# Rack-climbing tote robot: product brief

**Who and why**
- For warehouses that store totes in dense racks with narrow aisles and want no cranes or lifts.
- One battery robot drives on the floor, climbs the rack uprights beside the aisle, and stores or fetches one tote.

**Goals**
- Payload 30 kg, tote included; own mass at most 75 kg
- Floor speed 3.5 m/s; climbing speed 1 m/s, loaded; racks to 12 m
- 5 h run on a new battery at 25 totes an hour, 4 m mean lift
- 51.2 V supply, to suit our docks; 80% charge within 2 h
- Turns on the spot within a 950 mm circle
- Volume: 600 a year
- Mid-priced: cost matters, but uptime matters more

**Rack and tote (fixed)**
- Tote 650 x 450 x 300 mm, long side across the aisle. Four 26 mm pockets underneath, at ±200 and ±90 mm from its middle.
- Uprights every 1,025 mm along the aisle, 44 mm wide, each with a toothed climbing rail. Facing rail lips are 680 mm apart, ±5 mm.
- Rail 42 mm wide, starting 78 mm above the floor, with shoulders 12 mm behind its lip. Rack module 3, pitch line 7 mm behind the lip.
- Stored totes are centred 705 mm from the aisle's middle and 256 mm to either side of an upright. The lowest stands 460 mm above the floor.

**Conditions**
- Dry, indoor, fenced aisles; floor joints to 3 mm
- The robot may park 8 mm off along the aisle
- Power loss must not let a loaded robot fall
- Emergency stop within reach at both ends

**Making**
- We assemble and test in house. Regular suppliers cover machining, sheet metal, welding, castings, forgings, plastics, extrusions, gears, springs, electronics and drives.

The designer's answer:

## What the rack asks

The tote leaves (680 − 650)/2 = 15 mm a side, so nothing on the robot may pass the rail lips while it drives. To climb, it must reach behind those lips. The heads therefore have to move in and out.

I size the drives for the mass I expect, not the mass I want: 89 kg plus 30 kg, or 1,170 N. The worst climbing case is a tote fully out at 705 mm. Tote and fork stages then give about 249 Nm across the aisle. With the pinions 622 mm apart, the near one carries 585 + 249/0.622 = 985 N, and about 1,010 N with the battery's offset.

## Two heads, not four

Four heads on two pairs of uprights would resist pitching well. But the uprights stand 1,025 mm apart, so that robot could not turn within 950 mm. I use one head at the middle of each side. The body is 750 mm long, or 760 over the stop buttons, and its R95 corners turn within about 840 mm.

The robot cannot move along the aisle once it is on the rack, so the deck shifts 256 mm each way to reach both tote columns. With the heavier rear bay, this pitches the robot with an estimated 143 Nm. Four guide rollers per head take it on the rail flanks, 199 mm apart in height: 143/2/0.199 = 360 N on each of the two that bear.

## Climbing drive

Each pinion has module 3 and 24 teeth, so its pitch radius is 36 mm. A 3.2 Nm servo with a 10:1 planetary reducer gives 0.92 × 3.2 × 10/0.036 = 818 N, against 585 N in a level climb. The 1,010 N pick lasts seconds and is half the 1,960 N peak.

On the pinion's own axis, motor and reducer, 261 mm long, would stand wholly outside the body with the arms out. Three equal spur gears carry the drive 112 mm inboard instead. They run in grease in a milled case and are case-hardened.

Each 6 Nm motor brake holds 6 × 10/0.036 = 1,670 N at the rail.

## Getting on to the rail and staying there

One 100 W servo turns a Tr14 x 2 screw with left- and right-hand threads, which moves both arms 50 mm. Two separate actuators would need synchronising. The 2.8° lead angle locks itself, so the arms need no brake. Drawn in, the heads span 636 mm, 22 mm clear of each lip.

Each arm floats ±3 mm on its nut, which covers a rail spacing 6 mm out. Two springs press it outward with about 245 N at the weakest, while the teeth push it off with 585 × tan 20° = 213 N. After 32 mm of lift, counter rollers behind the rail shoulders hold the pinion in mesh. They can leave the rail only at its lower end, so a control fault cannot retract an arm aloft.

Bevelled ears and the rail's taper gather a head from 10 mm along the aisle.

The arms run on 15 mm profile rails. From lift alone an outer block sees 1,010 × 212/70/2 = 1,530 N; such blocks are rated above 10 kN.

## Reaching the tote

Two moving fork stages would each travel 353 mm. On 510 mm bars that leaves under 160 mm of overlap for the rollers. Three stages of 235 mm keep two rollers 240 mm apart in each bar. The most loaded roller, on the fixed bars, carries about 510 N.

The moving bars are 7075 extrusions with hard-anodised tracks. A 200 W servo and a 40:1 worm gearbox move the first stage by rack and pinion. Idlers between racks pass the motion on, so the tray travels three times as far: 0.42 m/s becomes 1.26 m/s, and 290 N becomes about 97 N.

At full speed a loaded fork holds about 28 J, and the drive's peak adds 290 × 2.4 × 0.0125 = 9 J. One shock absorber at each end takes 41 J. That leaves 4 J for the rotor and worm, whose inertia I have yet to add. Four coned pins locate the tote.

The deck drive gives 0.93 × 0.64 × 10/0.0195 = 305 N for about 52 kg.

## On the floor

Two 150 mm wheels in the middle let the robot turn on the spot; four sprung casters steady it. Each wheel sits on a trailing rocker whose spring gives about 150 N at 166 mm from the pivot. That is 250 N at the tyre, 100 mm from the pivot, plus the module's weight. Fixed wheels would lose grip when the casters stood on a joint. The casters themselves give 4 mm, but only above 250 N.

Each 400 W servo with a 5:1 reducer gives 6.0 Nm, or 80 N at the tyre: 160/119 = 1.3 m/s² loaded.

## Frame, skins and processes at 600 a year

An extruded spine joins two bulkheads and two end frames. Most plates are laser-cut, drilled in jigs and milled only at seats and joints, so they need no moulds or dies. Dowel holes are reamed through both pieces at once.

The covers are injection moulded. Thermoforming has cheaper tools, but every shell would need trimmed openings and bonded bosses. To earn the moulds I use the same white cover, deck shell and deck cap at both ends, and the same arm covers on both sides. All have draft; holes across the pull are drilled.

Gears are hobbed and hardened, and shafts turned from C45. Motors, reducers, guides, rollers, casters and most electrics are bought; the circuit boards are our own.

## Energy, stopping and cables

Standing loads take about 80 W and a cycle about 3.1 Wh: 80 + 25 × 3.1 = 158 W. A 20 Ah pack gives 51.2 × 20 × 0.9 = 922 Wh. Twelve ampere-hours would last 3.5 h.

A stop button at each end acts on a two-channel safety relay. The drives first ramp down; then power is cut and springs close the brakes. A finned resistor takes the energy of descent when the battery is full.

Leads to the arms swing in wide loops. The deck's leads run in an energy chain of 28 mm radius.

## Assembly and service

1. Fit deck rails, deck drive and arm screw to the spine.
2. Build both bays open-topped and screw them under it.
3. Slide in the arms, tie them to their nuts and fit their covers.
4. Add the base plate with its wheel modules.
5. Lay looms, then fit the rear lids, the covers and skirts, and the front lids.
6. Fit the cable trough and the deck, slide in the fork stages, then fit racks, gears, tray, shells and caps.

The battery slides out sideways once the rear cover and skirt are off and its plugs and four screws undone.

## Check against the brief

- **Payload 30 kg:** to be tested; on paper the drives lift it, the near motor above its rating for a few seconds in each pick.
- **Own mass 75 kg:** missed, at about 89 kg. Will the buyer accept that? The climbing drives and brakes are sized for it, and I see no cheap way to shed 14 kg.
- **Floor speed:** met, 4 m/s against 3.5; the motors then turn at 4 × 5/0.075 = 267 rad/s, rated 400/1.27 = 315.
- **Climbing speed:** met at 1 m/s loaded, 10/0.036 = 278 rad/s of the motors' rated 1,000/3.2 = 313. The planned 1.2 m/s needs 333, so it is to be tested; a 12 m climb would then take just over 10 s.
- **Run time:** 922/158 = 5.8 h, to be tested. A pack worn to 80% gives 4.7 h.
- **Supply and charging:** met, 51.2 V; 16 Ah at 11 A takes 1.45 h of the 2 h allowed.
- **Turning circle:** met, about 840 mm against 950.
- **Tote positions:** met in travel, 705 and 256 mm; the fork's droop at full reach is to be tested. The lowest usable tote height is 370 + 32 + 12 = 414 mm, below the 460 mm asked.
- **Rail spacing and parking:** met, ±6 mm against ±5, and 10 mm against 8.
- **Floor joints:** met in travel, as the drive wheels can drop 5 mm and joints are up to 3; shocks at full speed are to be tested.
- **Power loss:** met in force, 1,670 N per brake against 1,010 N at the near pinion. Stopping from a full-speed descent, and holding on one brake alone, are to be tested.
- **Emergency stops:** one at each end, both 140 mm above the floor. In the rear skirt, beside the charging socket, the button would sit at only 64 mm, so it is in the rear panel; its reach is to be tested there. Both lie below the 0.6 m that ISO 13850 recommends, and the bare robot is lower than that too; I must ask the buyer whether low buttons with a radio stop will do.
- **Volume:** processes suit 600 a year.
- **Cost:** not costed; suppliers' quotes are needed before release.
- **Uptime:** not shown; the life of gears, rollers and fork tracks is still to be worked out.

Weak spots remain. One motor cannot carry the loaded robot at its rating, so I must still work out how a robot gets down when the other fails. The float springs have little margin over the tooth force, so the first 32 mm of lift must start gently; their fatigue margin is slim too and needs an endurance test. Steering must hold a tote within 15 mm a side, or 12.5 mm where the rails stand closest; whether it can at full speed is to be tested. On brakes alone, stopping from 4 m/s takes almost 5 m, so aisle ends need that much free run, or the wheels stronger brakes. The pinions are unguarded, so the fence matters, and safe entry through it is missed. Before release the robots need a safety-rated radio stop that can be reset only from outside the fence and with nobody left inside, and the gates need locks that open only once it has brought every robot inside to rest and cut its drive power; a lost signal will then cost some uptime. I have yet to work out how each robot safely reports that it is at rest and without drive power, how the radio joins the stop circuit and its reset button, and how the gates can tell that nobody is left inside. The model lacks the radio stop and the gate locks.

design.py (build123d, millimetres) builds the pieces and their assembly, and ends with product, the parts list, where each made piece names the folder of its shop programs. Its other words: bodies: what moves as one, the first standing still; joins: how the copies of a body hold; joints: a tree, each at 0 in the pose drawn; stops: copies that meet at the end of a range; couples: gears, screws, belts and cables; springs: their two ends; cables: drawn only; order: each copy with the way it comes from, and how far; show: about six seconds of the product at work; stands: false if it is held, hung or bolted down; mounted: what a wall, door or bench holds; carries: the load of its use; yearly: how many are made in a year; spec: the ratings, loads, sizes and flows of such a product; drives: what moves each axis; tools: tool points with their payload; tolerances: datums, sizes and fits that matter, by piece. Part 1 of 5:

FILE: design.py
"""X runs across the aisle, the face looks to -Y, and heights count from the floor with the robot standing on it.
Plates and covers are drawn about the origin of their module (body, right arm, right wheel, deck, fork stage);
the left arm and wheel, and the rear pieces, are the same ones turned half round."""

import math
from collections import defaultdict, namedtuple
from contextlib import contextmanager
from functools import cache

from build123d import *


# ---------------------------------------------------------------- pose and travels
LIFT, HEADROOM = 830, 340
ARM_STROKE, ARM_FLOAT = 50, 3  # springs press each arm from its nut on to the rail, which may stand too near or too far
DECK_SHIFT = 256
DECK_END = DECK_SHIFT + 3  # to the buffers
STAGE_STROKE, STAGE_OUT = 235, -160  # each of the three fork stages; a stored tote stands 15 clear of the heads
STAGE_END, STAGE_LIMIT = STAGE_STROKE + 3, 250  # to the shock absorbers, and on to the steel stops, 5 before the stages leave a roller
DROOP, ROCKER_SWING = 5, 6

# ---------------------------------------------------------------- skin
NOSE, FLANK, CORNER = 375, 259, 95  # half length, half width and corner radius of the body
WALL, COVER_WALL, PANEL, SEAM, DRAFT = 2.5, 3.2, 2, 0.5, 1
BAY_EDGE = 112  # the covers end here, beside the arms
# Outlines seen from the front are corners (x, z) or (x, z, radius); symmetric ones give their right half
COVER_TOP = [(53, 288, 6), (68, 265, 6), (290, 265)]
WAIST = [(160, 104, 120), (243, 80, 40), (290, 77)]  # between the white cover and the black skirt
FACE = [(252, 118, 12), (251, 190, 55), (214, 228, 24)]
LEDGE = 3.5  # the face panel is bonded to it
LAMP_POCKET = [(158, 127), (228, 127, 12), (241, 156, 22), (194, 221, 14), (158, 221)]
LAMP_FOLD, LAMP_ANGLE = 162, 28  # where the floor of a lamp pocket leaves the face, and its angle
LAMP_RIB, LAMP_RIB_HIGH = (217, 260, 148, 157), 3
CHEVRON = [(173, 198, 3), (201, 155, 7), (195, 143, 5), (176, 142, 3), (176, 134, 3), (204, 135, 10), (214, 157, 14), (181, 208, 4)]
BUTTON_X, BUTTON_Z, BUTTON_WELL, WELL_DEPTH, BUTTON_HOLE = (-73, -39, -6), 140, 16, 10, 16.2
REAR_STOP, REAR_WELL = 24, 27  # beside the charging lead; a finger reaches in on each side of the button, to twist it free
SKIRT_BOTTOM, SKIRT_TUCK, SKIRT_KNEE = 31, 24, (50, 68)
SCAN_SLOT, SLOT_BACK, SCAN_GAP = (44, 72), 332, 21
CHARGE_PORT = (38, 47, 95)  # half width, bottom, top
COVER_SCREW_X, COVER_SCREW_Z, SKIRT_SCREW_Z = 143, 247, 87
SIDE_SCREW_Z = (150, 43)
COVER_PAD, SKIRT_PAD = (48, 110), (75, 87)  # spacers back the covers here against a blow on a stop button, and the skirts against a knock
DECK_FLANK, DECK_SKIRT, DECK_BROW, SHELL_TOP, DECK_FLAT, FORK_BAY = 255, 270, 334, 351.5, 266, 133
DECK_TOP, TOP_HALF, TOP_RIM, TOP_LEAN = 364, 245, SHELL_TOP + 0.2, 15  # the black cap: its underside, half width, lower edge and slope
DECK_NOTCH = [(-128, 260), (-109, 301, 6), (199, 301, 10), (201, 260)]
DECK_CREASE, CREASE_DEEP = (314, 321), 1.5
TOP_END, TOP_BLOCK = 262, 6  # the cap's end, and how far the blocks before the guides stand out of it
TOP_RAMP, RAMP_ANGLE, RAMP_BLEND = 218, 13, 60  # the cap falls away to its sides, and leads a tote on
TOP_WELL, SENSOR_WELL = 5.5, 3  # the cap's screws and the tote sensors lie under its face, 3 below a passing tote
SHELL_SCREW_X, SHELL_SCREW_Y = 145, (348, 280)
LEDGE_X, LEDGE_SCREW_Y, TOP_SCREW_Y = 226, 200, 148  # screws on the ledges of shell and cap
GUIDE_X, GUIDE_Y, GUIDE_HIGH = (36, 168), (217, 247), 16  # 4 beside the tote's foot; their slopes gather it from 13
ARM_COVER_X, ARM_COVER_Y = 240, (41, 106.5)
WIDE_COVER = [(225, 66), (304, 66, 8), (321, 84, 14), (337, 180, 90), (337, 249, 8), (225, 249)]
NARROW_COVER = [(225, 66), (311, 66, 10), (313, 152, 200), (305, 249, 8), (225, 249)]
ARM_WINDOW = (282, 308, 168, 235)
ARM_SCREW_X, NARROW_SCREW_X, WIDE_SCREW_X = 252, 279, 309  # on top of the blue covers: one of both, and the outer one of each

# ---------------------------------------------------------------- frame
PLATE, SEAT, DOWEL_D = 8, 1, 3  # SEAT: the depth of the milled seats of rails and blocks
SEAT_ROOM = 0.15  # a rail or block lies against one shoulder of its seat, and has this at the other
BASE_Z, BASE_TOP, BASE_HALF = 31, 36, 232
BULKHEAD_Y, END_Y, FRAME_TOP, SHOULDER_Z = 124, 325, 253, 160
SHELF_Z, SHELF_T, SHELF_LIP, SHELF_HALF = 70, 3, 100, 225
SHELF_TOP = SHELF_Z + SHELF_T
LID_T = 2
SPINE_Z, SPINE_FLOOR, SPINE_TOP, SPINE_HALF, SPINE_LIP, SPINE_END = FRAME_TOP + LID_T, 5, 290, 65, 80, 360
TROUGH_X, TROUGH_Y, TROUGH_TOP, TROUGH_T = (116, 192), (-335, 305), 296, 1.5
TROUGH_FLOOR, TROUGH_STEP = SPINE_Z + TROUGH_T, 92  # behind the step its walls are low: the deck's rear shell passes over them
CHAIN, CHAIN_R, CHAIN_Y = 12, 28, -20  # the energy chain lies on its side; both its ends are at CHAIN_Y when the deck is in the middle
LOOP_X, LOOP_Z = [sum(TROUGH_X) / 2 + side * CHAIN_R for side in (-1, 1)], TROUGH_FLOOR + 7
GLAND_XY, LEAD_Z, SADDLE_SCREW_AT = (137, -298), 280, (167, 266)  # the deck's leads outside the chain; they slide over a saddle on the trough's nose
# Sprung twin-wheel casters: their arms stay down under 250 N, and give 4 at a joint in the floor
CASTERS, CASTER_PLATE, CASTER_HOLES = [(x, -214) for x in (149, -149)], (50, 38, 5), (34, 22)
CASTER_TRAIL, CASTER_WHEEL, CASTER_ARM, CASTER_SWING = 18, 60, 26, 9

# Profile rail size 15 and its block, as HIWIN HGR15 and HGH15CA
RAIL, GUIDE_HEIGHT, BLOCK_LONG, BLOCK_WIDE, BLOCK_HOLES, RAIL_PITCH = 15, 28, 61.4, 34, 26, 60
ARM_RAIL, ARM_RAIL_Z, ARM_BLOCKS = 480, 135, (135, 205)
DECK_RAIL, DECK_RAIL_Z, DECK_BLOCKS = 710, 277, (-55, 55)
BUFFER_D, BUFFER_HIGH = 12, 13
# Two blocks under the deck meet buffers on two like blocks in the spine. A buffer takes the deck's 9 J and the drive's peak force in 9, with all guide blocks on their rails
STOP_BLOCK, STOP_LANE, STOP_BLOCK_Y, DECK_BUFFER, DECK_BUFFER_Z = 30, 38, 343, 25, 18

# ---------------------------------------------------------------- floor drive
WHEEL_D, WHEEL_X, TREAD = 150, (190, 230), 8
AXLE_Z = WHEEL_D / 2 - DROOP
ROCKER_X, PIVOT, PIVOT_D, PIVOT_BLOCK_X = (170, 186), (-100, 49), 12, (124, 169)  # both rockers trail, so driving and braking load both tyres alike
TAIL_Y, TAIL_Z, SPRING_TOP = 66, (44, 58), 138
SPRING_D, SPRING_WIRE, SPRING_COILS, SPRING_FREE = 18, 2.5, 16, 95  # the drive wheels carry 68% of the empty robot
WHEEL_REDUCER_X, HUB_FACE, HUB_WEB = 197, 219, 6  # the reducer reaches into the dished hub

# ---------------------------------------------------------------- climbing arm
AISLE, TRACK_WIDE = 680, 42  # between the rails' lips a tote passes with 15 a side
UPRIGHT_X, UPRIGHT_HALF, UPRIGHT_HIGH = (366, 396), 22, 1500
TRACK_LEAD, TRACK_PLAY = (6, 4.5), 0.4  # the taper that leads a head on to the rail; play at each flank
TRACK_BACK, TRACK_NECK, TRACK_FOOT = 352, 14, 78  # the rail's shoulders, the neck behind them, and its lower end
CLIMB_X, CLIMB_Z = 311, 210
HEAD_X, HEAD_Y, HEAD_Z, HEAD_DISC = (294, 322), (23, 38), (56, 334), 36
HEAD_STEP, HEAD_HOLE = (278, 284), (313, 301)
CAP_D, CAP_T, CAP_CIRCLE = 64, 2, 56  # the cap over the front bearing
LUG_X, GUIDE_ROLLER_Z, GUIDE_ROLLER_D = 340, (81, 280), 19
GUIDE_SHANK, GUIDE_STUD = 10, 20  # cam follower KR19: its stud is plain, then M8
SUPPORT_ROLLER_Z, SUPPORT_ROLLER_D = (116, 310), 26
# Counter rollers run behind the rail's shoulders and keep the pinion in mesh. Only on the floor do they pass under the rail's end
COUNTER_D, COUNTER_PLAY, FINGER = 12, 0.3, 13
COUNTER_X, COUNTER_Z = TRACK_BACK + COUNTER_PLAY + COUNTER_D / 2, HEAD_Z[0] + FINGER / 2
EAR_X, EAR_D = 352, 16
EAR_BEVEL, EAR_ANGLE = 4, 30  # with the rail's taper it gathers a head from 10 along the aisle
RAIL_SENSOR, SENSOR_LONG = (AISLE / 2 - 1.5, -15, 161), 60  # looks at the rail's lip, and sees it only with the pinion in full mesh
RAIL_Y = BULKHEAD_Y + SEAT
CHEEK_Y = (RAIL_Y - GUIDE_HEIGHT - PLATE - SEAT, RAIL_Y - GUIDE_HEIGHT + SEAT)  # a seat in each face, so that one cheek fits either side
CHEEK_X, CHEEK_POST, CHEEK_TOP, YOKE_Z = (104, 284), 244, WIDE_COVER[-1][1] - WALL + 0.1, (84, 169)
GEAR_Y, GEAR_COVER_Y, GEAR_ROOM, GEAR_ROOF, GEAR_LOBE = 47, 74, 65, 3, 13
SCREW_Z, LEAD, LEAD_D, BRACKET_X = 141, 2, 14, (0, 12)  # a lead angle of 2.8 degrees, under half the angle of friction
# The bracket's foot spreads the thrust of an arm that meets its rail first over the spine's floor: its reach beside the web, its thickness and its root
BRACKET_HALF, BRACKET_REACH, BRACKET_FOOT, BRACKET_ROOT = 26, 22, 10, 5
BEAM_T, STUD_FOOT, YOKE_FOOT = 10, 14, WIDE_COVER[0][1] + WALL + 0.1
ANGLE_LEG, ANGLE_WALL = 30, 4  # the angle under the wide cover's outer screw
# The nut beam slides on two shoulder screws, between their heads and the nut's boss. Two springs press it outward with 250 to 440 N,
# against 210 N that part the teeth, until the counter rollers are behind the rail
FLOAT_Y, FLOAT_PIN, FLOAT_POCKET, NUT_FLANGE, NUT_LONG = 19, 6, (15, 6), 6, 20
FLOAT_GAP = NUT_LONG - NUT_FLANGE + ARM_FLOAT
FLOAT_D, FLOAT_WIRE, FLOAT_COILS, FLOAT_FREE, FLOAT_FITTED = 14, 2, 6, 34, FLOAT_GAP + FLOAT_POCKET[1]  # shot-peened valve spring wire: each docking works it

# ---------------------------------------------------------------- deck and fork
DECK_Z, DECK_T = 299, 5
DECK_FLOOR = DECK_Z + DECK_T
SHIFT_Y, SHIFT_RACK = 70, 565
FORK_LONG, BAR_WIDE, BAR_Y, BAR_TOP = 510, 18, (120, 100, 80, 60), 354  # the fixed bars, then the three stages
FORK_RACK, TIE_LONG = FORK_LONG - 1, 480  # ties, tray and deck plate end short of the drawn-in heads
BAR_BOTTOM, TIE_T = (DECK_FLOOR, 313, 319, 321), {1: 4, 2: 3}
ROLLER_Z, ROLLER_D, GROOVE, GROOVE_PLAY, SIDE_PLAY = 333, 16, 8, 0.3, 0.25
BAR_ROLLERS, FIXED_ROLLERS = (-240, 0, 240), (-244, 0, 244)
STOP_LONG, STOP_WIDE, STOP_T, STOP_XY = 24, 44, 4, (86, 52)
ABSORBER_D, ABSORBER_PITCH, ABSORBER_LONG, ABSORBER_STROKE = 20, 1.5, 82, 12.5
ABSORBER_BLOCK, ABSORBER_XY, STRIKER_LONG, STRIKER_BAR, STRIKER_TOP = (50, 35, 30), (76, 26), 40, 30, 355
IDLER_PIN, BUSH_FLANGE = (10, 8), 1  # shoulder of the screw that a fork idler turns on; flange of a plain bush
BUSH_OVERSIZE = 0.03  # the idler's bush (ISO 4379) is sold so much larger, inside and out, and comes to size in its H7 seat
TRAY_Z, TRAY_TOP, TRAY_HALF, TOP_T = 366, 370, 130, 3
RACK_HIGH, RACK_BACK, RACK_SCREW_Y, RACK_SCREW_X = 8, 13.5, -7, (-225, -75, 75, 225)
TOTE, TOTE_PINS = (650, 450, 300), [(x, y) for x in (-200, 200) for y in (-90, 90)]
PIN_D, PIN_TIP, PIN_HIGH, TOTE_POCKET = 22, 10, 12, 26  # 2 of play for the moulded tote; the cones gather it from 10
TOTE_SENSOR = (-100, -190)
DECK_CABLE, LEAD_BORE = 8, 9  # nine conductors, 7.7 across as a bundle

# ---------------------------------------------------------------- gears
Gear = namedtuple("Gear", "module teeth wide bore key")
PRESS = 0.02  # by which a seat is smaller than what is pressed into it
CLIMB_PINION = Gear(3, 24, 18, 22, 6)
CLIMB_GEAR = Gear(2, 28, 16, 20, 6)
CLIMB_IDLER = Gear(2, 28, 16, 28 - PRESS, 0)
SCREW_GEAR = Gear(1, 64, 10, 15, 5)
SCREW_PINION = Gear(1, 32, 10, 8.03, 3)  # keyed, and bonded with retaining compound: pressing would harm the encoder
SHIFT_PINION = Gear(1.5, 26, 8, 14, 5)
FORK_PINION = Gear(1.5, 72, 7, 14, 0)  # so large that its gearbox stands clear of the fixed bar
FORK_IDLER = Gear(1.5, 20, 6.8, 12, 0)
BACKLASH, RACK_BACKLASH = 0.06, 0.14  # of the module; racks are screwed on, and need more
KEYWAY = {3: (1.2, 1.4), 5: (2, 2.3), 6: (2.5, 2.8)}  # DIN 6885: how far the key stands out; depth in the hub
SHIFT_HUB, SCREW_HUB, PINION_HUB, CLIMB_HUB = (24, 30), (24, 4.5), (34, 13), (32, 11)  # diameter, length
SHIFT_RECESS = (20, 7.8)  # an end screw in it draws the shift pinion's hub on to the reducer's collar
FORK_FLANGE, FORK_CIRCLE, FORK_LIGHTENING = (42, 5.5), 30, (20, 70)  # the fork pinion is screwed to its shaft's flange; its six holes and their circle


def radius(gear):
    return gear.module * gear.teeth / 2


IDLER_X = CLIMB_X - 2 * radius(CLIMB_GEAR)
REDUCER_X = CLIMB_X - 4 * radius(CLIMB_GEAR)
ARM_MOTOR_Z = SCREW_Z + radius(SCREW_GEAR) + radius(SCREW_PINION)
FORK_PINION_Y = -(BAR_Y[2] + radius(FORK_IDLER) - 2 * RACK_SCREW_Y + radius(FORK_PINION))

# ---------------------------------------------------------------- motors and reducers, to catalogue sizes
Servo = namedtuple("Servo", "frame pilot circle screw shaft reach stator brake torque")
CLIMB_SERVO = Servo(80, 70, 90, 5, 19, 35, 105, 46, 3.2)
WHEEL_SERVO = Servo(60, 50, 70, 4, 14, 30, 73, 30, 1.27)
SHIFT_SERVO = Servo(60, 50, 70, 4, 14, 30, 52, 30, 0.64)
FORK_SERVO = Servo(60, 50, 70, 4, 14, 30, 82, 30, 0.64)
ARM_SERVO = Servo(40, 30, 46, 3, 8, 25, 58, 0, 0.32)
ENCODER, SERVO_FLANGE = 22, 8
Reducer = namedtuple("Reducer", "servo ratio long pilot spigot circle screw shaft reach key collar")
CLIMB_REDUCER = Reducer(CLIMB_SERVO, 10, 88, 60, 3, 70, 6, 20, 40, 6, 12)
SHIFT_REDUCER = Reducer(SHIFT_SERVO, 10, 70, 40, 3, 52, 5, 14, 35, 5, 5)
WHEEL_REDUCER = Reducer(WHEEL_SERVO, 5, 52, 64, 16, 79, 4, 40, HUB_FACE - WHEEL_REDUCER_X, 0, 0)  # flange output, ISO 9409-1-31.5
WORM_RATIO, WORM_CENTRES, WORM_HALF, WORM_HIGH, WORM_AXIS, WORM_BELL = 40, 28, 32, 45, 24, 70
WORM_HUB, WORM_KEY = (3, 45.5), 5  # the ends of its hollow shaft, and the key in it

# ---------------------------------------------------------------- electrics
Unit = namedtuple("Unit", "x y wide deep high terminals", defaults=[0])  # middle and size of a unit that stands on a shelf
BATTERY = Unit(130, 225, 190, 170, 172)  # slides out to the right when the rear cover and skirt are off
BATTERY_TUNNEL = (100, 4)  # between its two runners, over the caster's screws
DRIVES = [Unit(x, -222, 44, 140, 100, 8) for x in (-55, 0, 55)]  # arms and deck, wheels, climb
COMPUTER = Unit(165, -270, 100, 70, 40, 4)
BUS_BLOCK = Unit(-170, -162, 100, 36, 36, 5)
CONVERTER = Unit(-165, 270, 110, 64, 30, 3)
CONTACTOR = Unit(-195, 190, 44, 56, 52, 3)
FUSE = Unit(-140, 160, 56, 24, 24, 2)
PRECHARGE = Unit(-108, 209, 30, 50, 30, 4)
CHARGE_RELAY = Unit(-97.5, 270, 20, 56, 28, 3)
SAFETY_RELAY = Unit(-38, 168, 88, 40, 70, 3)
DIODES = Unit(-147, 185, 40, 20, 24, 3)
HOLD_UP = Unit(160, -165, 100, 40, 35, 2)
# The resistor and its blower hang under the front shelf, in the open air and away from all leads
RESISTOR, BLOWER, AIR_GAP = Unit(-27.5, -222, 118, 100, 30), Unit(62, -222, 60, 60, 25), 7
CONTROL_BOARD, POWER_BOARD = Unit(-155, -248, 120, 100, 20), Unit(-35, 245, 90, 110, 20)  # high: their standoffs
LIGHT_BOARD, LIGHT_X, LIGHT_Z, LIGHT_STAND = (30, 90), 190, 171, 8
BOARD_T, BOARD_INSET = 1.6, 5
STATUS_LAMP = (-148, -250)
# Middles of the sockets on the boards, and their number of poles; the supply's and the stop buttons' leads fit no other socket of their board
CONTROL_SOCKETS = {"supply": (-30, 40, 14), "left rail": (20, 40, 3), "right rail": (38, 40, 3), "arm drive": (50, 30, 6), "wheel drive": (50, 10, 6),
                   "climb drive": (50, -10, 6), "computer": (50, -29, 4), "power": (40, -42, 2), "stop": (26, -42, 5), "reset": (12, -42, 2), "right light": (-2, -42, 2),
                   "status": (-16, -42, 2), "left light": (-30, -42, 2)}
POWER_SOCKETS = {"control": (-5, -45, 14), "coil": (-35, -25, 4), "converter": (-35, -5, 2), "battery": (-35, 15, 3), "charge": (-35, 32, 2), "safety": (35, -10, 12),
                 "stop": (-20, 45, 5), "left light": (2, 45, 2), "right light": (20, 45, 2)}
LIGHT_SOCKET = (0, -28)
LEAD_GAP_Y, LEAD_STEP_Y = 136, (150, 70)  # thin leads pass between the battery and the bulkhead; the left climbing motor's leads bend round the shift drive
SWING_X, SWING_Y, SWING_Z = 148, (58, -108), 220  # a rail sensor's lead is tied to its arm here, and to the chassis one stroke further in

# ---------------------------------------------------------------- screws; those in metal have a thread-locking patch, DIN 267-27
PITCH = {3: 0.5, 4: 0.7, 5: 0.8, 6: 1, 8: 1.25, 10: 1.5}
CLEARANCE = {3: 3.4, 4: 4.5, 5: 5.5, 6: 6.6}
CAP_HEAD, BUTTON_HEAD = {3: 5.5, 4: 7, 5: 8.5, 6: 10}, {3: 5.7, 4: 7.6, 5: 9.5, 6: 10.5}
STANDARD = {"Cap screw": "ISO4762", "Button screw": "ISO7380", "Sunk screw": "ISO10642"}
CAP, BUTTON, SUNK = STANDARD
X, Y, Z = Vector(1, 0, 0), Vector(0, 1, 0), Vector(0, 0, 1)
HALF_TURN = Rot(0, 0, 180)
ENDS = (Location(), HALF_TURN)
CUT, KEEP = Mode.SUBTRACT, Mode.INTERSECT


def facing(way, at=(0, 0, 0), x=None):
    """The place at `at` whose Z looks along `way`."""
    return Plane(at, x or (Y if abs(way.X) > 0.9 else X), way).location


class Screws(namedtuple("Screws", "kind d length grip seats")):
    """A set of like screws. grip: what they clamp; seats: where their heads bear."""

    def on(self, *places):
        return self._replace(seats=[place * seat for place in places for seat in self.seats])


def screws(kind, d, length, grip, way, points):
    return Screws(kind, d, length, grip, [facing(way, point) for point in points])


def studs(d, length, way, points):
    """The threaded ends of spacers, buffers and rollers."""
    return screws(None, d, length, 0, way, points)


def dowels(grip, way, points):
    """Driven in flush, through what the screws beside them clamp. Their holes are reamed through both pieces at once."""
    return screws("Dowel", DOWEL_D, 20 if grip > 5 else 10, grip, way, points)


def ring(circle, z, count=4, first=45):
    turns = [math.radians(first + 360 * k / count) for k in range(count)]
    return [(circle / 2 * math.cos(t), circle / 2 * math.sin(t), z) for t in turns]


def pair(*values):
    return [side * value for value in values for side in (-1, 1)]


def slope(run):
    return run * math.tan(math.radians(DRAFT))


def servo_screws(servo, grip=SERVO_FLANGE):
    return screws(CAP, servo.screw, 16, grip, -Z, ring(servo.circle, -grip))


def clamp_screw(servo):
    """Across the slit of a reducer's input hub."""
    return screws(CAP, 4, 12, 4.5, Y, [(servo.shaft / 2 + 3.5, 4, 12)])


def rail_screws(length, pitch):
    count = int((length - 20) // pitch) + 1
    return screws(CAP, 4, 16, 9.7, Z, [(pitch * (k - (count - 1) / 2), 0, 9.7) for k in range(count)])


def foot_screws(unit):
    """Two screws from below, in the unit's own coordinates."""
    points = [(x, 0, -SHELF_T) for x in pair(unit.wide / 2 - 8)] if unit.wide > unit.deep else [(0, y, -SHELF_T) for y in pair(unit.deep / 2 - 8)]
    return screws(BUTTON, 4, 10, SHELF_T, -Z, points)


def board_holes(wide, deep):
    return [(x, y) for x in pair(wide / 2 - BOARD_INSET) for y in pair(deep / 2 - BOARD_INSET)]


def on_shelf(unit):
    return Pos(unit.x, unit.y, SHELF_TOP)


# Where the bought units sit in their modules
ARM_RAIL_AT = facing(Y, (0, -RAIL_Y, ARM_RAIL_Z))
ARM_BLOCKS_AT = [facing(-Y, (x, RAIL_Y, ARM_RAIL_Z)) for x in ARM_BLOCKS]
OTHER_CHEEK = Pos(0, -sum(CHEEK_Y), 0)
DECK_RAIL_AT = facing(X, (SPINE_HALF, 0, DECK_RAIL_Z))
DECK_BLOCKS_AT = [facing(X, (SPINE_HALF, y, DECK_RAIL_Z)) for y in DECK_BLOCKS]
CLIMB_REDUCER_AT = facing(Y, (REDUCER_X, HEAD_Y[0], CLIMB_Z))
WHEEL_REDUCER_AT = facing(X, (WHEEL_REDUCER_X, 0, AXLE_Z))
SHIFT_REDUCER_AT = Pos(0, SHIFT_Y, SPINE_Z)
SHIFT_RACK_AT = Pos(-radius(SHIFT_PINION), SHIFT_Y, DECK_Z) * Rot(180, 0, 0) * Rot(0, 0, -90)
ARM_MOTOR_AT = facing(-X, (BRACKET_X[1], 0, ARM_MOTOR_Z), Z)
NUT_AT = facing(X, (CHEEK_X[0] - BEAM_T - FLOAT_GAP - NUT_FLANGE, 0, SCREW_Z))
WORM_AT = Pos(0, FORK_PINION_Y, DECK_FLOOR)
FORK_MOTOR_AT = facing(-X, (WORM_BELL, -WORM_CENTRES, WORM_AXIS), -Y)
LIGHTS_AT = [facing(-Y, (x, -END_Y - LIGHT_STAND, LIGHT_Z)) for x in pair(LIGHT_X)]
LIGHT_HOLES = [(0, v) for v in pair(LIGHT_BOARD[1] / 2 - BOARD_INSET)]
STATUS_AT, AERIAL_AT = (Pos(STATUS_LAMP[0], way * STATUS_LAMP[1], SPINE_Z) for way in (1, -1))
GLAND_AT = facing(-Z, (*GLAND_XY, FRAME_TOP))
ANCHOR_AT, CLAMP_AT = Pos(LOOP_X[0], CHAIN_Y, TROUGH_FLOOR), Pos(LOOP_X[1], CHAIN_Y, DECK_Z)
STOP_AT = Pos(*STOP_XY, DECK_FLOOR)
LUG_AT = facing(-Z, (STOP_XY[0] - STOP_LONG - STAGE_LIMIT, STOP_XY[1], BAR_BOTTOM[1] - TIE_T[1]))  # the same plate, under the first stage
ABSORBER_BLOCK_AT = Pos(*ABSORBER_XY, BAR_BOTTOM[2])
ABSORBER_AT = facing(-X, (-0.5, 0, ABSORBER_BLOCK[2] / 2))  # in its block
STRIKER_X = (ABSORBER_BLOCK_AT * ABSORBER_AT).position.X - ABSORBER_STROKE - STAGE_END - STRIKER_LONG / 2
STRIKER_Y = BAR_Y[3] - BAR_WIDE / 2 - 5  # the inner bar's web
STOP_BLOCKS_AT = [Pos(STOP_LANE, side * STOP_BLOCK_Y, SPINE_Z + SPINE_FLOOR) * turn for side, turn in zip((-1, 1), ENDS)]
DECK_STOPS_AT = [Pos(STOP_LANE, side * (STOP_BLOCK_Y - STOP_BLOCK - DECK_BUFFER - DECK_END), DECK_Z) * Rot(0, 180, 0) * turn for side, turn in zip((-1, 1), ENDS)]
CASTERS_AT = [[Pos((turn * Pos(*at, SHELF_Z)).position) for at in CASTERS] for turn in ENDS]  # of the front and of the rear bay
RESISTOR_AT, BLOWER_AT = Pos(RESISTOR.x, RESISTOR.y, SHELF_Z), Pos(BLOWER.x, BLOWER.y, SHELF_Z - AIR_GAP)
SADDLE_AT = Pos(WORM_BELL + FORK_SERVO.stator + FORK_SERVO.brake - 8, TROUGH_Y[0] + TROUGH_T, LEAD_Z)  # in line with the fork motor's plug
# Rack on top of the rear bar (y > 0) of the deck and of each stage: teeth inward, inward, outward, outward
RACKS_AT = [facing(Z, (0, y + way * (BAR_Y[0] - BAR_Y[1] - radius(FORK_IDLER)), BAR_TOP), X * way) for y, way in zip(BAR_Y, (-1, -1, 1, 1))]

# Frame
BULKHEAD_MID, END_MID = BULKHEAD_Y + PLATE / 2, END_Y - PLATE / 2
COLUMNS = pair(45, 195)
BASE_SCREWS = screws(SUNK, 4, 16, BASE_TOP - BASE_Z, -Z, [(x, -BULKHEAD_MID, BASE_Z) for x in COLUMNS])
SHELF_IN_SCREWS = screws(BUTTON, 5, 10, SHELF_T, -Y, [(x, -BULKHEAD_Y - PLATE - SHELF_T, 90) for x in COLUMNS])
SHELF_OUT_SCREWS = screws(BUTTON, 5, 10, SHELF_T, Y, [(x, -END_Y + PLATE + SHELF_T, 90) for x in COLUMNS])
SPINE_SCREWS = screws(CAP, 4, 16, SPINE_FLOOR, Z, [(x, -y, SPINE_Z + SPINE_FLOOR) for x in pair(39, 51) for y in (BULKHEAD_MID, END_MID)])
SPINE_DOWELS = dowels(SPINE_FLOOR, Z, [(x, -BULKHEAD_MID, SPINE_Z + SPINE_FLOOR) for x in pair(28)])
BASE_DOWELS = dowels(BASE_TOP - BASE_Z, -Z, [(x, -BULKHEAD_MID, BASE_Z) for x in pair(210)])
LID_SCREWS = screws(BUTTON, 4, 10, LID_T, Z, [(x, -END_MID, SPINE_Z) for x in pair(110, 199)] + [(x, -BULKHEAD_MID, SPINE_Z) for x in pair(90)])
TROUGH_SCREWS = screws(BUTTON, 4, 6, TROUGH_T, Z, [(sum(TROUGH_X) / 2, y, TROUGH_FLOOR) for y in (-260, -145, 297)])
ANCHOR_SCREW = screws(BUTTON, 4, 6, TROUGH_T, -Z, [(12, 0, -TROUGH_T)])
SADDLE_SCREW = screws(BUTTON, 3, 6, TROUGH_T, -Y, [(SADDLE_SCREW_AT[0], TROUGH_Y[0], SADDLE_SCREW_AT[1])])
CASTER_SCREWS = screws(BUTTON, 5, 8, SHELF_T, Z, [(x, y, SHELF_T) for x in pair(CASTER_HOLES[0] / 2) for y in pair(CASTER_HOLES[1] / 2)])
ARM_RAIL_SCREWS, DECK_RAIL_SCREWS = rail_screws(ARM_RAIL, RAIL_PITCH), rail_screws(DECK_RAIL, RAIL_PITCH)
BLOCK_SCREWS = screws(CAP, 4, 12, PLATE, Z, [(x, y, GUIDE_HEIGHT + PLATE) for x in pair(BLOCK_HOLES / 2) for y in pair(BLOCK_HOLES / 2)])
STOP_GAP = (BLOCK_LONG + BUFFER_D) / 2
ARM_BUFFERS = screws(BUTTON, 5, 20, BUFFER_HIGH, Y, [
    (x, BUFFER_HIGH - BULKHEAD_Y, ARM_RAIL_Z + 14) for x in pair(ARM_BLOCKS[0] - ARM_STROKE - STOP_GAP, ARM_BLOCKS[1] + ARM_FLOAT + STOP_GAP)])
STOP_BLOCK_SCREWS = screws(SUNK, 5, 16, SPINE_FLOOR, -Z, [(x, y, -SPINE_FLOOR) for x in pair(9) for y in pair(9)])
BUFFER_STUD = studs(6, 12, Y, [(0, STOP_BLOCK / 2, DECK_BUFFER_Z)])
# Covers
COVER_SPACER = NOSE - 2 * WALL - END_Y
COVER_STUDS = studs(5, 7, -Y, [(u, -END_Y, z) for x, z in ((COVER_SCREW_X, COVER_SCREW_Z), (COVER_SCREW_X, SKIRT_SCREW_Z), COVER_PAD, SKIRT_PAD) for u in pair(x)])
COVER_SCREWS, SKIRT_SCREWS = (screws(BUTTON, 5, 10, WALL, -Y, [(x, WALL - NOSE, z) for x in pair(COVER_SCREW_X)]) for z in (COVER_SCREW_Z, SKIRT_SCREW_Z))
SIDE_X = FLANK + slope(NOSE - CORNER - BULKHEAD_Y)
COVER_SIDE_SCREWS, SKIRT_SIDE_SCREWS = (
    Screws(BUTTON, 4, 10, wall + 0.2, [facing(X * side, (side * (SIDE_X - tuck), -BULKHEAD_MID, z)) for side in (-1, 1)])
    for wall, tuck, z in zip((COVER_WALL, WALL), (0, SKIRT_TUCK), SIDE_SCREW_Z))
# Floor drive
PIVOT_SCREWS = screws(SUNK, 6, 16, BASE_TOP - BASE_Z, -Z, [(x, y, BASE_Z) for x in (PIVOT_BLOCK_X[0] + 10, PIVOT_BLOCK_X[1] - 10) for y in (PIVOT[0] - 16, PIVOT[0] + 16)])
POST_AT = Pos(sum(ROCKER_X) / 2, TAIL_Y, BASE_TOP)
ROCKERS_AT, PIVOT_BLOCKS_AT = ([Location(), Pos(-sum(span), 0)] for span in (ROCKER_X, PIVOT_BLOCK_X))  # right and left
POST_FOOT_SCREW = screws(SUNK, 5, 16, BASE_TOP - BASE_Z, -Z, [(0, 0, BASE_Z - BASE_TOP)])
END_SCREW = screws(BUTTON, 6, 14, 3, Z, [(0, 0, 3)])  # through an end washer that lies on z = 0
WHEEL_REDUCER_SCREWS = screws(CAP, 4, 14, 4, -Z, ring(WHEEL_REDUCER.circle, ROCKER_X[0] - WHEEL_REDUCER_X - 4, first=0))
HUB_SCREWS = screws(CAP, 5, 14, HUB_WEB, Z, ring(31.5, HUB_WEB, 8, 0))
# Arm
CHEEK_MID, HEAD_MID = sum(CHEEK_Y) / 2, sum(HEAD_Y) / 2
YOKE_T = HEAD_X[0] - CHEEK_X[1]
YOKE_SCREWS = screws(CAP, 4, 20, YOKE_T, X, [(HEAD_X[0], y, z) for y in pair(CHEEK_MID) for z in (92, 114, 136, 158)])
YOKE_DOWELS = dowels(YOKE_T, X, [(HEAD_X[0], y, z) for y in pair(CHEEK_MID) for z in (103, 147)])
HEAD_SCREWS = screws(SUNK, 6, 22, YOKE_T, -X, [(CHEEK_X[1], y, z) for y in pair(HEAD_MID) for z in (95, 130, 156)])
HEAD_DOWELS = dowels(YOKE_T, -X, [(CHEEK_X[1], y, z) for y in pair(HEAD_MID) for z in (108, 143)])
BEAM_SCREWS = screws(CAP, 4, 20, BEAM_T, -X, [(CHEEK_X[0] - BEAM_T, y, z) for y in pair(CHEEK_MID) for z in (127, 143)])
BEAM_DOWELS = dowels(BEAM_T, -X, [(CHEEK_X[0] - BEAM_T, y, 135) for y in pair(CHEEK_MID)])
FLOAT_SCREWS = studs(5, 9.5, Z, [(x, 0, NUT_FLANGE) for x in pair(FLOAT_Y)])
CLIMB_REDUCER_SCREWS = screws(CAP, 6, 16, 7, Z, ring(CLIMB_REDUCER.circle, 7, first=0))
GEAR_COVER_SCREWS = screws(CAP, 4, 45, GEAR_COVER_Y - HEAD_Y[1], Y, [
    *((IDLER_X + x, GEAR_COVER_Y, CLIMB_Z + z) for x in pair(radius(CLIMB_GEAR)) for z in pair(29)), (EAR_X, GEAR_COVER_Y, CLIMB_Z)])
SUPPORT_X = (AISLE - SUPPORT_ROLLER_D) / 2
AXLE_SCREWS = screws(CAP, 6, 65, 2 * HEAD_Y[0] + 8.5, -Y, [(SUPPORT_X, -HEAD_Y[0] - 8.5, z) for z in SUPPORT_ROLLER_Z])
GUIDE_STUDS = studs(8, GUIDE_STUD, X, [(LUG_X, y, z) for y in pair((TRACK_WIDE + GUIDE_ROLLER_D) / 2 + TRACK_PLAY) for z in GUIDE_ROLLER_Z])
COUNTER_STUDS = [studs(6, 13, -Y * side, [(COUNTER_X, side * HEAD_Y[0], COUNTER_Z)]) for side in (1, -1)]  # in the gear plate, in the head plate
RAIL_SENSOR_AT = facing(X, RAIL_SENSOR)
ARM_COVER_TOP = WIDE_COVER[-1][1] + slope(ARM_COVER_Y[1] - CHEEK_Y[0] - 5)
INNER_COVER_SCREW, NARROW_COVER_SCREW, WIDE_COVER_SCREW = (
    screws(BUTTON, 4, 10, ARM_COVER_TOP - CHEEK_TOP, Z, [(x, CHEEK_MID, ARM_COVER_TOP)]) for x in (ARM_SCREW_X, NARROW_SCREW_X, WIDE_SCREW_X))
ARM_COVER_SCREWS = {wide: outer._replace(seats=INNER_COVER_SCREW.seats + outer.seats).on(place)
                    for wide, outer, place in ((True, WIDE_COVER_SCREW, Location()), (False, NARROW_COVER_SCREW, OTHER_CHEEK))}
ANGLE_AT = facing(Y, (CHEEK_X[1], CHEEK_Y[0], CHEEK_TOP))
ANGLE_SCREWS = screws(BUTTON, 4, 10, ANGLE_WALL, X, [(CHEEK_X[1] + ANGLE_WALL, CHEEK_MID, CHEEK_TOP - down) for down in (15, 25)])
CAP_SCREWS = screws(BUTTON, 3, 6, CAP_T, Z, ring(CAP_CIRCLE, CAP_T, 3, 0)[1:])
CAP_AT = facing(-Y, (CLIMB_X, -HEAD_Y[1], CLIMB_Z))
ARM_COVER_FOOT = WIDE_COVER[0][1] - slope(ARM_COVER_Y[1] - CHEEK_Y[0] + 3)
FOOT_SCREWS = screws(BUTTON, 4, 10, YOKE_FOOT - ARM_COVER_FOOT, -Z, [(CHEEK_X[1] + YOKE_T / 2, y, ARM_COVER_FOOT) for y in pair(CHEEK_Y[0] - 4)])
BRACKET_SCREWS = screws(CAP, 5, 14, SPINE_FLOOR, Z, [(sum(BRACKET_X) / 2 + x, y, SPINE_Z + SPINE_FLOOR) for x in pair(20) for y in pair(18)])
RETAINER_SCREWS = screws(BUTTON, 4, 8, 1, -X, [(BRACKET_X[0] - 1, y, SCREW_Z) for y in pair(20.5)])  # their washers keep the screw's bearing in
# Deck and fork
SHIFT_REDUCER_SCREWS = screws(CAP, 5, 12, SPINE_FLOOR, Z, ring(SHIFT_REDUCER.circle, SPINE_FLOOR))
CARRIAGE_X = SPINE_HALF + GUIDE_HEIGHT
CARRIAGE_SCREWS = screws(BUTTON, 4, 14, DECK_T, Z, [(CARRIAGE_X + PLATE / 2, y, DECK_FLOOR) for y in pair(20, 84, 104)])
SHIFT_RACK_SCREWS = screws(SUNK, 4, 12, RACK_HIGH, Z, [(x, RACK_SCREW_Y, RACK_HIGH) for x in pair(80, 240)])
RACK_SCREWS = screws(SUNK, 4, 14, RACK_HIGH, Z, [(x, RACK_SCREW_Y, RACK_HIGH) for x in RACK_SCREW_X])
FIXED_BAR_SCREWS = screws(SUNK, 5, 16, DECK_T, -Z, [(x, BAR_Y[0], DECK_Z) for x in pair(80, 114, 205)])  # two close beside each carriage
FIXED_BAR_DOWELS = dowels(DECK_T, -Z, [(x, BAR_Y[0], DECK_Z) for x in pair(160)])
WORM_SCREWS = screws(SUNK, 4, 12, DECK_T, -Z, [(x, y, -DECK_T) for x in pair(12) for y in (24, -49)])
TIE_SCREWS = {k: screws(BUTTON, 4, 2 * t + 2, t, -Z, [(x, BAR_Y[k] - 4, BAR_BOTTOM[k] - t) for x in pair(70, 205)]) for k, t in TIE_T.items()}
TIE_DOWELS = {k: dowels(t, -Z, [(x, BAR_Y[k] - 4, BAR_BOTTOM[k] - t) for x in pair(190)]) for k, t in TIE_T.items()}
TRAY_SCREWS = screws(SUNK, 4, 10, TRAY_TOP - TRAY_Z, Z, [(x, 41, TRAY_TOP) for x in pair(70, 205)])
TRAY_DOWELS = dowels(TRAY_TOP - TRAY_Z, Z, [(x, 41, TRAY_TOP) for x in pair(190)])
PIN_SCREW = screws(CAP, 4, 10, 5.5, Z, [(0, 0, 5.5)])
IDLER_SCREW = studs(6, 8, Z, [(0, 0, 0)])
SHIFT_END_SCREW = screws(BUTTON, 5, 12, 2, Z, [(0, 0, 2)])  # through a large washer that lies on z = 0
PINION_SCREWS = screws(SUNK, 5, 12, FORK_PINION.wide, Z, ring(FORK_CIRCLE, FORK_PINION.wide, 6, 0))  # their friction carries 67 Nm
ABSORBER_SCREWS = screws(BUTTON, 4, 10, TIE_T[2], -Z, [(x, y, -TIE_T[2]) for x in (6, ABSORBER_BLOCK[0] - 6) for y in pair(13)])
STRIKER_SCREWS = screws(CAP, 5, 40, STRIKER_BAR, -Y, [(STRIKER_X + x, STRIKER_Y - STRIKER_BAR, STRIKER_TOP - 6.5) for x in (-12, 0, 12)])
STOP_SCREWS = screws(SUNK, 4, 8, STOP_T, Z, [(0, y, STOP_T) for y in (-14, 0, 14)])
FORK_STUDS = [studs(6, 9.5, -Y, [(x, y - BAR_WIDE / 2, ROLLER_Z) for x in row]) for y, row in zip(BAR_Y, (FIXED_ROLLERS, BAR_ROLLERS, BAR_ROLLERS))]
SHELL_SPACERS, LEDGE_SPACER, TOP_SPACER = (30, 40), SHELL_TOP - WALL - DECK_FLOOR, DECK_TOP - DECK_FLOOR
SHELL_STUDS = [studs(4, 6, Z, [(x, -y, DECK_FLOOR) for x in pair(SHELL_SCREW_X)]) for y in SHELL_SCREW_Y]
SHELL_SCREWS = screws(BUTTON, 4, 10, WALL, Z, [(x, -y, DECK_FLOOR + high + WALL) for y, high in zip(SHELL_SCREW_Y, SHELL_SPACERS) for x in pair(SHELL_SCREW_X)])
LEDGE_STUDS = studs(4, 6, Z, [(x, -LEDGE_SCREW_Y, DECK_FLOOR) for x in pair(LEDGE_X)])
LEDGE_SCREWS = screws(BUTTON, 4, 10, WALL, Z, [(x, -LEDGE_SCREW_Y, SHELL_TOP) for x in pair(LEDGE_X)])
CLAMP_SCREW = screws(SUNK, 4, 12, DECK_T, Z, [(0, 0, DECK_T)])
GUIDES_AT = [Pos(x, -sum(GUIDE_Y) / 2, DECK_TOP + TOP_T) for x in pair(sum(GUIDE_X) / 2)]
GUIDE_SCREWS = screws(SUNK, 4, 25, GUIDE_HIGH + TOP_T, Z, [(x, -3, GUIDE_HIGH) for x in pair(30)])
TOP_SCREWS = screws(BUTTON, 4, 10, WALL, Z, [(x, -TOP_SCREW_Y, DECK_TOP + TOP_T - TOP_WELL) for x in pair(LEDGE_X)])
WELL_SPACER = TOP_SPACER + TOP_T - TOP_WELL - WALL
TOP_STUDS, WELL_STUDS = (studs(4, 6, Z, [(s.position.X, s.position.Y, DECK_FLOOR) for s in these.seats]) for these in (GUIDE_SCREWS.on(*GUIDES_AT), TOP_SCREWS))
TOTE_SENSOR_AT = Pos(*TOTE_SENSOR, DECK_TOP + TOP_T - SENSOR_WELL)
# Electrics
NOSE_SCREWS = screws(CAP, 4, 14, PLATE, Y, [(x, PLATE - END_Y, 106) for x in pair(18)])  # laser in front, charging socket behind
CAMERA_SCREWS = screws(SUNK, 3, 10, BASE_TOP - BASE_Z, -Z, [(0, y, BASE_Z) for y in pair(22)])
BATTERY_SCREWS = screws(BUTTON, 5, 10, SHELF_T, -Z, [(x, y, -SHELF_T) for x in pair(80) for y in pair(60)])
LAMP_SCREWS = screws(BUTTON, 3, 6, LID_T, -Z, [(x, 0, -LID_T) for x in pair(14)])
LIGHT_STUDS = studs(3, 6, Z, [(u, v, -LIGHT_STAND) for u, v in LIGHT_HOLES]).on(*LIGHTS_AT)
RESISTOR_SCREWS = screws(BUTTON, 4, 8, SHELF_T, Z, [(x, y, SHELF_T) for x in pair(DRIVES[2].x) for y in pair(40)])  # their heads lie between and beside the drives
BLOWER_SCREWS = screws(CAP, 4, 30, BLOWER.high, -Z, [(u, -u, -BLOWER.high) for u in pair(24)])
BLOWER_STANDOFFS = [facing(-Z, (s.position.X, s.position.Y, SHELF_TOP)) for s in BLOWER_SCREWS.on(BLOWER_AT).seats]
FRONT_UNITS, REAR_UNITS = [*DRIVES, COMPUTER, BUS_BLOCK, HOLD_UP], [CONVERTER, CONTACTOR, FUSE, PRECHARGE, CHARGE_RELAY, SAFETY_RELAY, DIODES]

# ================================================================ sketches and features
def outline(corners, grow=0):
    """A flat face through corners (u, v) or (u, v, radius), grown all round by `grow`."""
    points = [Vector(*c[:2]) for c in corners]
    sense = math.copysign(1, sum(p.cross(q).Z for p, q in zip(points, points[1:] + points[:1])))
    runs = []
    for k, corner in enumerate(corners):
        back, on = ((points[(k + step) % len(points)] - points[k]).normalized() for step in (-1, 1))
        half, middle = math.acos(back.dot(on)) / 2, (back + on).normalized()
        out = grow * math.copysign(1, on.cross(back).Z * sense)
        tip = points[k] - middle * (out / math.sin(half))
        r = max(corner[2] + out, 0.3) if len(corner) > 2 else 0
        runs.append((tip + back * (r / math.tan(half)), tip + middle * (r / math.sin(half) - r), tip + on * (r / math.tan(half))))
    edges = []
    for run, after in zip(runs, runs[1:] + runs[:1]):
        if (run[0] - run[2]).length > 1e-6:
            edges.append(Edge.make_three_point_arc(*run))
        if (run[2] - after[0]).length > 1e-6:
            edges.append(Edge.make_line(run[2], after[0]))
    return Face(Wire(edges))


def both_sides(corners):
    return [*corners, *((-u, *rest) for u, *rest in reversed(corners))]


def rect(u0, u1, v0, v1, r=0):
    return [(u, v, r) if r else (u, v) for u, v in ((u0, v0), (u1, v0), (u1, v1), (u0, v1))]


def disc(d, u=0, v=0):
    return Pos(u, v) * Face(Wire.make_circle(d / 2))


def plane(axis, at):
    """Sketches lie in (y, z) across X, in (x, z) across Y and in (x, y) across Z."""
    return Plane(axis * at, Y if axis == X else X, -Y if axis == Y else axis)


def pad(shape, axis, start, end, mode=Mode.ADD):
    """Extrudes a sketch, or a list of corners, along an axis."""
    face = outline(shape) if isinstance(shape, list) else shape
    extrude(plane(axis, start) * face, amount=end - start, dir=axis, mode=mode)


def drafted(corners, axis, levels, mode=Mode.ADD):
    """Lofts one outline through levels (place along the axis, how much it has grown there)."""
    loft([plane(axis, at) * outline(corners, grow) for at, grow in levels], ruled=True, mode=mode)


def turned(profile, at=Location(), mode=Mode.ADD):
    """Revolves corners (r, z) about the Z of a place."""
    revolve(at * (Plane.XZ * outline(profile)), Axis(at.position, Plane(at).z_dir), mode=mode)


def stepped(*steps):
    """Corners (r, z) of a solid round piece, from steps (diameter, from, to)."""
    return [(0, steps[0][1]), *((d / 2, z) for d, *ends in steps for z in ends), (0, steps[-1][2])]


def tube(outer, inner, z0, z1, edge=0):
    """Corners (r, z) of a ring, its four edges chamfered."""
    a, b = inner / 2, outer / 2
    if not edge:
        return rect(a, b, z0, z1)
    return [(a + edge, z0), (b - edge, z0), (b, z0 + edge), (b, z1 - edge), (b - edge, z1), (a + edge, z1), (a, z1 - edge), (a, z0 + edge)]


def bore_all(profile, places):
    tool = Solid.revolve(Plane.XZ * outline(profile), 360, Axis.Z)
    add([tool.moved(place) for place in places], mode=CUT)


def clear(these, sunk=0, through=0):
    """Clearance holes, with their countersinks or counterbores."""
    r, deep, head = CLEARANCE[these.d] / 2, through or these.grip, 1.12 * these.d + 0.05
    if these.kind == SUNK:
        bore_all([(0, -deep), (r, -deep), (r, r - head), (head, 0), (0, 0)], these.seats)
    elif sunk:
        bore_all(stepped((2 * r, -deep, 0), (CAP_HEAD[these.d] + 1, 0, sunk)), these.seats)
    else:
        bore_all(stepped((2 * r, -deep, 0)), these.seats)


def tap(these, through=0):
    """Tapped holes: through a wall, or blind with the tap drill running on under the thread."""
    pitch, top = PITCH[these.d], -these.grip
    if through:
        bore_all(stepped((these.d, top - through, top)), these.seats)
    else:
        end = -these.length - 1.5 * pitch
        bore_all(stepped((these.d - pitch, end - 2 * pitch, end), (these.d, end, top)), these.seats)


def ream(these):
    """Dowel holes, with room under the pin."""
    bore_all(stepped((these.d, -these.length - 1, 0)), these.seats)


def seat(d, deep, at):
    """A bearing seat or register with its lead-in, sunk along -Z of a place."""
    bore_all([(0, -deep), (d / 2, -deep), (d / 2, -0.5), (d / 2 + 0.5, 0), (0, 0)], [at])


def bearing_seat(bearing, at, press=0):
    seat(bearing[1] - press, bearing[2], at)


def sharp(sketch, inside):
    """The sharp inside (or outside) corners of a sketch that is being built."""
    face, found = sketch.face(), []
    for vertex in face.vertices():
        around = sum(face.is_inside(Vector(vertex) + Vector(p) * 0.02) for p in ring(2, 0, 24, 7))
        if around > 13 if inside else around < 11:
            found.append(vertex)
    return found


def gear_sketch(gear):
    """Involute teeth of 20 degrees, the first one on +X."""
    m, angle = gear.module, math.radians(20)
    base, root, tip = radius(gear) * math.cos(angle), radius(gear) - 1.25 * m, radius(gear) + m

    def half_tooth(r):
        roll = math.acos(min(base / r, 1))
        return (math.pi / 2 - BACKLASH) / gear.teeth + math.tan(angle) - angle - math.tan(roll) + roll

    low = max(base, root + 0.3 * m)
    flank = [(r, half_tooth(r)) for r in (low + (tip - low) * f for f in (0, 0.4, 1))]
    foot = min(half_tooth(low) + 0.25 * m / root, 0.9 * math.pi / gear.teeth)
    waist = (0.6 * root + 0.4 * low, 0.6 * half_tooth(low) + 0.4 * foot)
    edges = []
    for k in range(gear.teeth):
        def at(r, turn):
            turn += 2 * math.pi * k / gear.teeth
            return Vector(r * math.cos(turn), r * math.sin(turn))
        up, down = [at(r, -t) for r, t in flank], [at(r, t) for r, t in reversed(flank)]
        edges += [Edge.make_three_point_arc(at(root, -foot), at(waist[0], -waist[1]), up[0]), Edge.make_three_point_arc(*up), Edge.make_line(up[2], down[0]),
                  Edge.make_three_point_arc(*down), Edge.make_three_point_arc(down[2], at(*waist), at(root, foot)),
                  Edge.make_line(at(root, foot), at(root, 2 * math.pi / gear.teeth - foot))]
    return Face(Wire(edges))


def rack_edge(module, start, end):
    """Corners along a rack's teeth, which point to +v from the pitch line v = 0, with a gap at u = 0."""
    pitch, lean = math.pi * module, math.tan(math.radians(20))
    gap = pitch / 4 + RACK_BACKLASH * module / 2
    wide, narrow = gap + module * lean, gap - 1.25 * module * lean
    gaps = range(math.ceil((start + pitch / 2) / pitch), math.floor((end - pitch / 2) / pitch) + 1)
    teeth = [(k * pitch + u, v) for k in gaps for u, v in ((-wide, module), (-narrow, -1.25 * module), (narrow, -1.25 * module), (wide, module))]
    return [(start, module), *teeth, (end, module)]


# ================================================================ skin
def body_plan(tuck=0, back=BAY_EDGE):
    """Plan of one end of the body; its flanks flare by the draft, and the nose stays when they are tucked in."""
    flank, corner = FLANK - tuck, CORNER - tuck / 2
    return both_sides([(flank - slope(CORNER), -NOSE, corner), (flank + slope(NOSE - CORNER - back), -back)])


def beyond(edge, z, lean):
    """Cuts away all between a front-view edge and the level z; the cut climbs by `lean` toward the middle of the robot."""
    face = plane(Y, -NOSE - 1) * outline(both_sides([*edge, (edge[-1][0], z)]))
    extrude(face, amount=NOSE, dir=Vector(0, 1, lean), mode=CUT)


def along_pull(corners, grow, way, mode):
    """A front-view outline drawn through the nose; way -1 narrows inward, +1 widens."""
    drafted(corners, Y, [(-NOSE - 1, grow), (CORNER - NOSE, grow + way * slope(CORNER))], mode)


def screw_wells(these, inner=False):
    """The wells that sink a cover's screws; `inner`: the bosses round them."""
    profile = [(0, -WALL), (7.8, -WALL), (8.3, WALL + 8), (0, WALL + 8)] if inner else [(0, 0), (5.5, 0), (6, WALL + 8), (0, WALL + 8)]
    bore_all(profile, these.seats)


def pad_rings(x, z):
    """Cuts the room of two rings that bear on spacers out of a cover's inside."""
    bore_all([(2.8, -WALL), (4.2, -WALL), (4.4, 1), (2.6, 1)], [facing(-Y, (u, WALL - NOSE, z)) for u in pair(x)])


@cache
def cover_room():
    with BuildPart() as ledge:
        along_pull(rect(-280, 280, FACE[0][1], FACE[-1][1]), WALL, -1, Mode.ADD)
        pad(outline(body_plan(), -2 * PANEL - 0.1), Z, 0, 400, CUT)
    with BuildPart() as part:
        pad(outline(body_plan(back=0), -COVER_WALL), Z, 0, 400)
        add(ledge.part, mode=CUT)
        screw_wells(COVER_SCREWS, inner=True)
        pad_rings(*COVER_PAD)
    return part.part


def make_cover(drilled=True):
    with BuildPart() as recess:
        along_pull(both_sides(FACE), 0, -1, Mode.ADD)
        pad(outline(body_plan(), -PANEL - 0.1), Z, 0, 400, CUT)
    with BuildPart() as part:
        pad(body_plan(), Z, 60, 300)
        add(cover_room(), mode=CUT)
        beyond(COVER_TOP, 320, 0.01)
        beyond(WAIST, 40, -0.01)
        add(recess.part, mode=CUT)
        along_pull(both_sides(FACE), -LEDGE, -1, CUT)
        screw_wells(COVER_SCREWS)
        clear(COVER_SCREWS)
        if drilled:
            clear(COVER_SIDE_SCREWS, through=4)
    return part.part


LAMP_FLOOR = Plane((LAMP_FOLD, -NOSE, 0), Vector(1, 0, 0).rotate(Axis.Z, LAMP_ANGLE), Vector(0, -1, 0).rotate(Axis.Z, LAMP_ANGLE))
BUTTON_PLAN, REAR_PLAN = (rect(x0, x1, BUTTON_Z - BUTTON_WELL, BUTTON_Z + BUTTON_WELL, BUTTON_WELL - 0.5) for x0, x1 in (
    (BUTTON_X[0] - BUTTON_WELL, BUTTON_X[2] + BUTTON_WELL), (REAR_STOP - REAR_WELL, REAR_STOP + REAR_WELL)))


@cache
def panel_form(front, wall):
    """The face with its ribbed lamp pockets and its button well, set back by `wall`."""
    with BuildPart() as rib:
        along_pull(rect(*LAMP_RIB, 3), -wall, 1, Mode.ADD)
        split(bisect_by=LAMP_FLOOR.offset(LAMP_RIB_HIGH - wall), keep=Keep.BOTTOM)
    with BuildPart() as pocket:
        along_pull(LAMP_POCKET, wall, -1, Mode.ADD)
        split(bisect_by=LAMP_FLOOR.offset(-wall))
        add(rib.part, mode=CUT)
    with BuildPart() as part:
        pad(outline(body_plan(), -wall), Z, 60, 300)
        add([pocket.part, pocket.part.mirror(Plane.YZ)], mode=CUT)
        drafted(BUTTON_PLAN if front else REAR_PLAN, Y, [(-NOSE - 1, wall), (WELL_DEPTH + wall - NOSE, wall - 0.6)], CUT)
    return part.part


def face_panel(front):
    with BuildPart() as part:
        add(panel_form(front, 0))
        add(panel_form(front, PANEL), mode=CUT)
        along_pull(both_sides(FACE), -0.2, -1, KEEP)
        for side in (-1, 1):
            drafted([(side * u, *rest) for u, *rest in CHEVRON], Y, [(-NOSE, -2.6), (-NOSE + 40, -2.1)], CUT)
        for x in BUTTON_X if front else [REAR_STOP]:
            pad(disc(BUTTON_HOLE, x, BUTTON_Z), Y, -NOSE, -END_Y, CUT)
    return part.part


def make_face_panel():
    return face_panel(True)


def make_rear_panel():
    return face_panel(False)


def make_light_guide():
    stretch = 1 / math.cos(math.radians(LAMP_ANGLE))
    with BuildPart() as part:
        pad([((x - LAMP_FOLD) * stretch, z, r) for x, z, r in CHEVRON], Z, -1.5, 1.5)
    return part.part


@cache
def skirt_form(front, wall):
    """The skirt as a solid, tucked in below its knee, set back by `wall`."""
    low, high = (z + wall / 3 for z in SKIRT_KNEE)
    upper, lower = (outline(body_plan(tuck, back=0), -wall) for tuck in (0, SKIRT_TUCK))
    with BuildPart() as part:
        pad(lower, Z, 0, low)
        loft([plane(Z, low) * lower, plane(Z, high) * upper], ruled=True)
        pad(upper, Z, high, 140)
        if front:  # the laser looks out through this slot
            floor, roof = SCAN_SLOT[0] - wall, SCAN_SLOT[1] + wall
            pad([(-NOSE - 1, floor), (wall - SLOT_BACK, floor + 1.5, 2 + wall), (wall - SLOT_BACK, roof - 1.5, 2 + wall), (-NOSE - 1, roof)], X, -280, 280, CUT)
        screw_wells(SKIRT_SCREWS, inner=bool(wall))
        if wall:
            pad_rings(*SKIRT_PAD)
    return part.part


def scan_gap(mode):
    """The opening that the laser's head stands in."""
    drafted(rect(-SCAN_GAP, SCAN_GAP, SCAN_SLOT[0] + 3, SCAN_SLOT[1] + 5, 1), Y, [(6 - NOSE, 0), (-END_Y, 0.8)], mode)


def skirt(front, drilled):
    with BuildPart() as part:
        add(skirt_form(front, 0))
        add(skirt_form(front, WALL), mode=CUT)
        beyond([(x, z - SEAM, *r) for x, z, *r in WAIST], 160, -0.01)
        pad([(-NOSE - 1, -1), (0, -1), (0, SKIRT_BOTTOM + 0.01 * NOSE), (-NOSE - 1, SKIRT_BOTTOM)], X, -280, 280, CUT)
        pad(rect(-280, 280, -BAY_EDGE, 10), Z, -1, 160, CUT)
        clear(SKIRT_SCREWS)
        if front:
            scan_gap(CUT)
        else:
            drafted(rect(-CHARGE_PORT[0], *CHARGE_PORT, 5), Y, [(-NOSE - 1, 0), (5 - NOSE, 0.2)], CUT)
        if drilled:
            clear(SKIRT_SIDE_SCREWS, through=4)
    return part.part


def make_front_skirt(drilled=True):
    return skirt(True, drilled)


def make_rear_skirt(drilled=True):
    return skirt(False, drilled)


@cache
def deck_form(wall):
    """One end of the deck as a solid: creased walls, a sloping brow and a rounded edge, set back by `wall`."""
    rise = (SHELL_TOP - DECK_BROW) / (NOSE - DECK_FLAT)
    side = [(-NOSE - 20, 200), (0, 200), (0, SHELL_TOP), (-DECK_FLAT, SHELL_TOP, 30), (-NOSE - 20, DECK_BROW - 20 * rise)]
    with BuildPart() as part:
        levels = [(DECK_SKIRT - 40, 0), (DECK_CREASE[0], 0), (DECK_CREASE[1], CREASE_DEEP), (DECK_SKIRT + 110, CREASE_DEEP)]
        drafted(both_sides([(DECK_FLANK, -NOSE, CORNER), (DECK_FLANK, -60)]), Z, [(z, slope(DECK_SKIRT - z) - back - wall) for z, back in levels])
        pad(outline(side, -wall), X, -280, 280, KEEP)
        fillet([e for e in part.edges() if e.bounding_box().min.Z > DECK_CREASE[1] + 1 and e.center().Y < -70], 8 - wall)
        screw_wells(SHELL_SCREWS, inner=bool(wall))
    return part.part
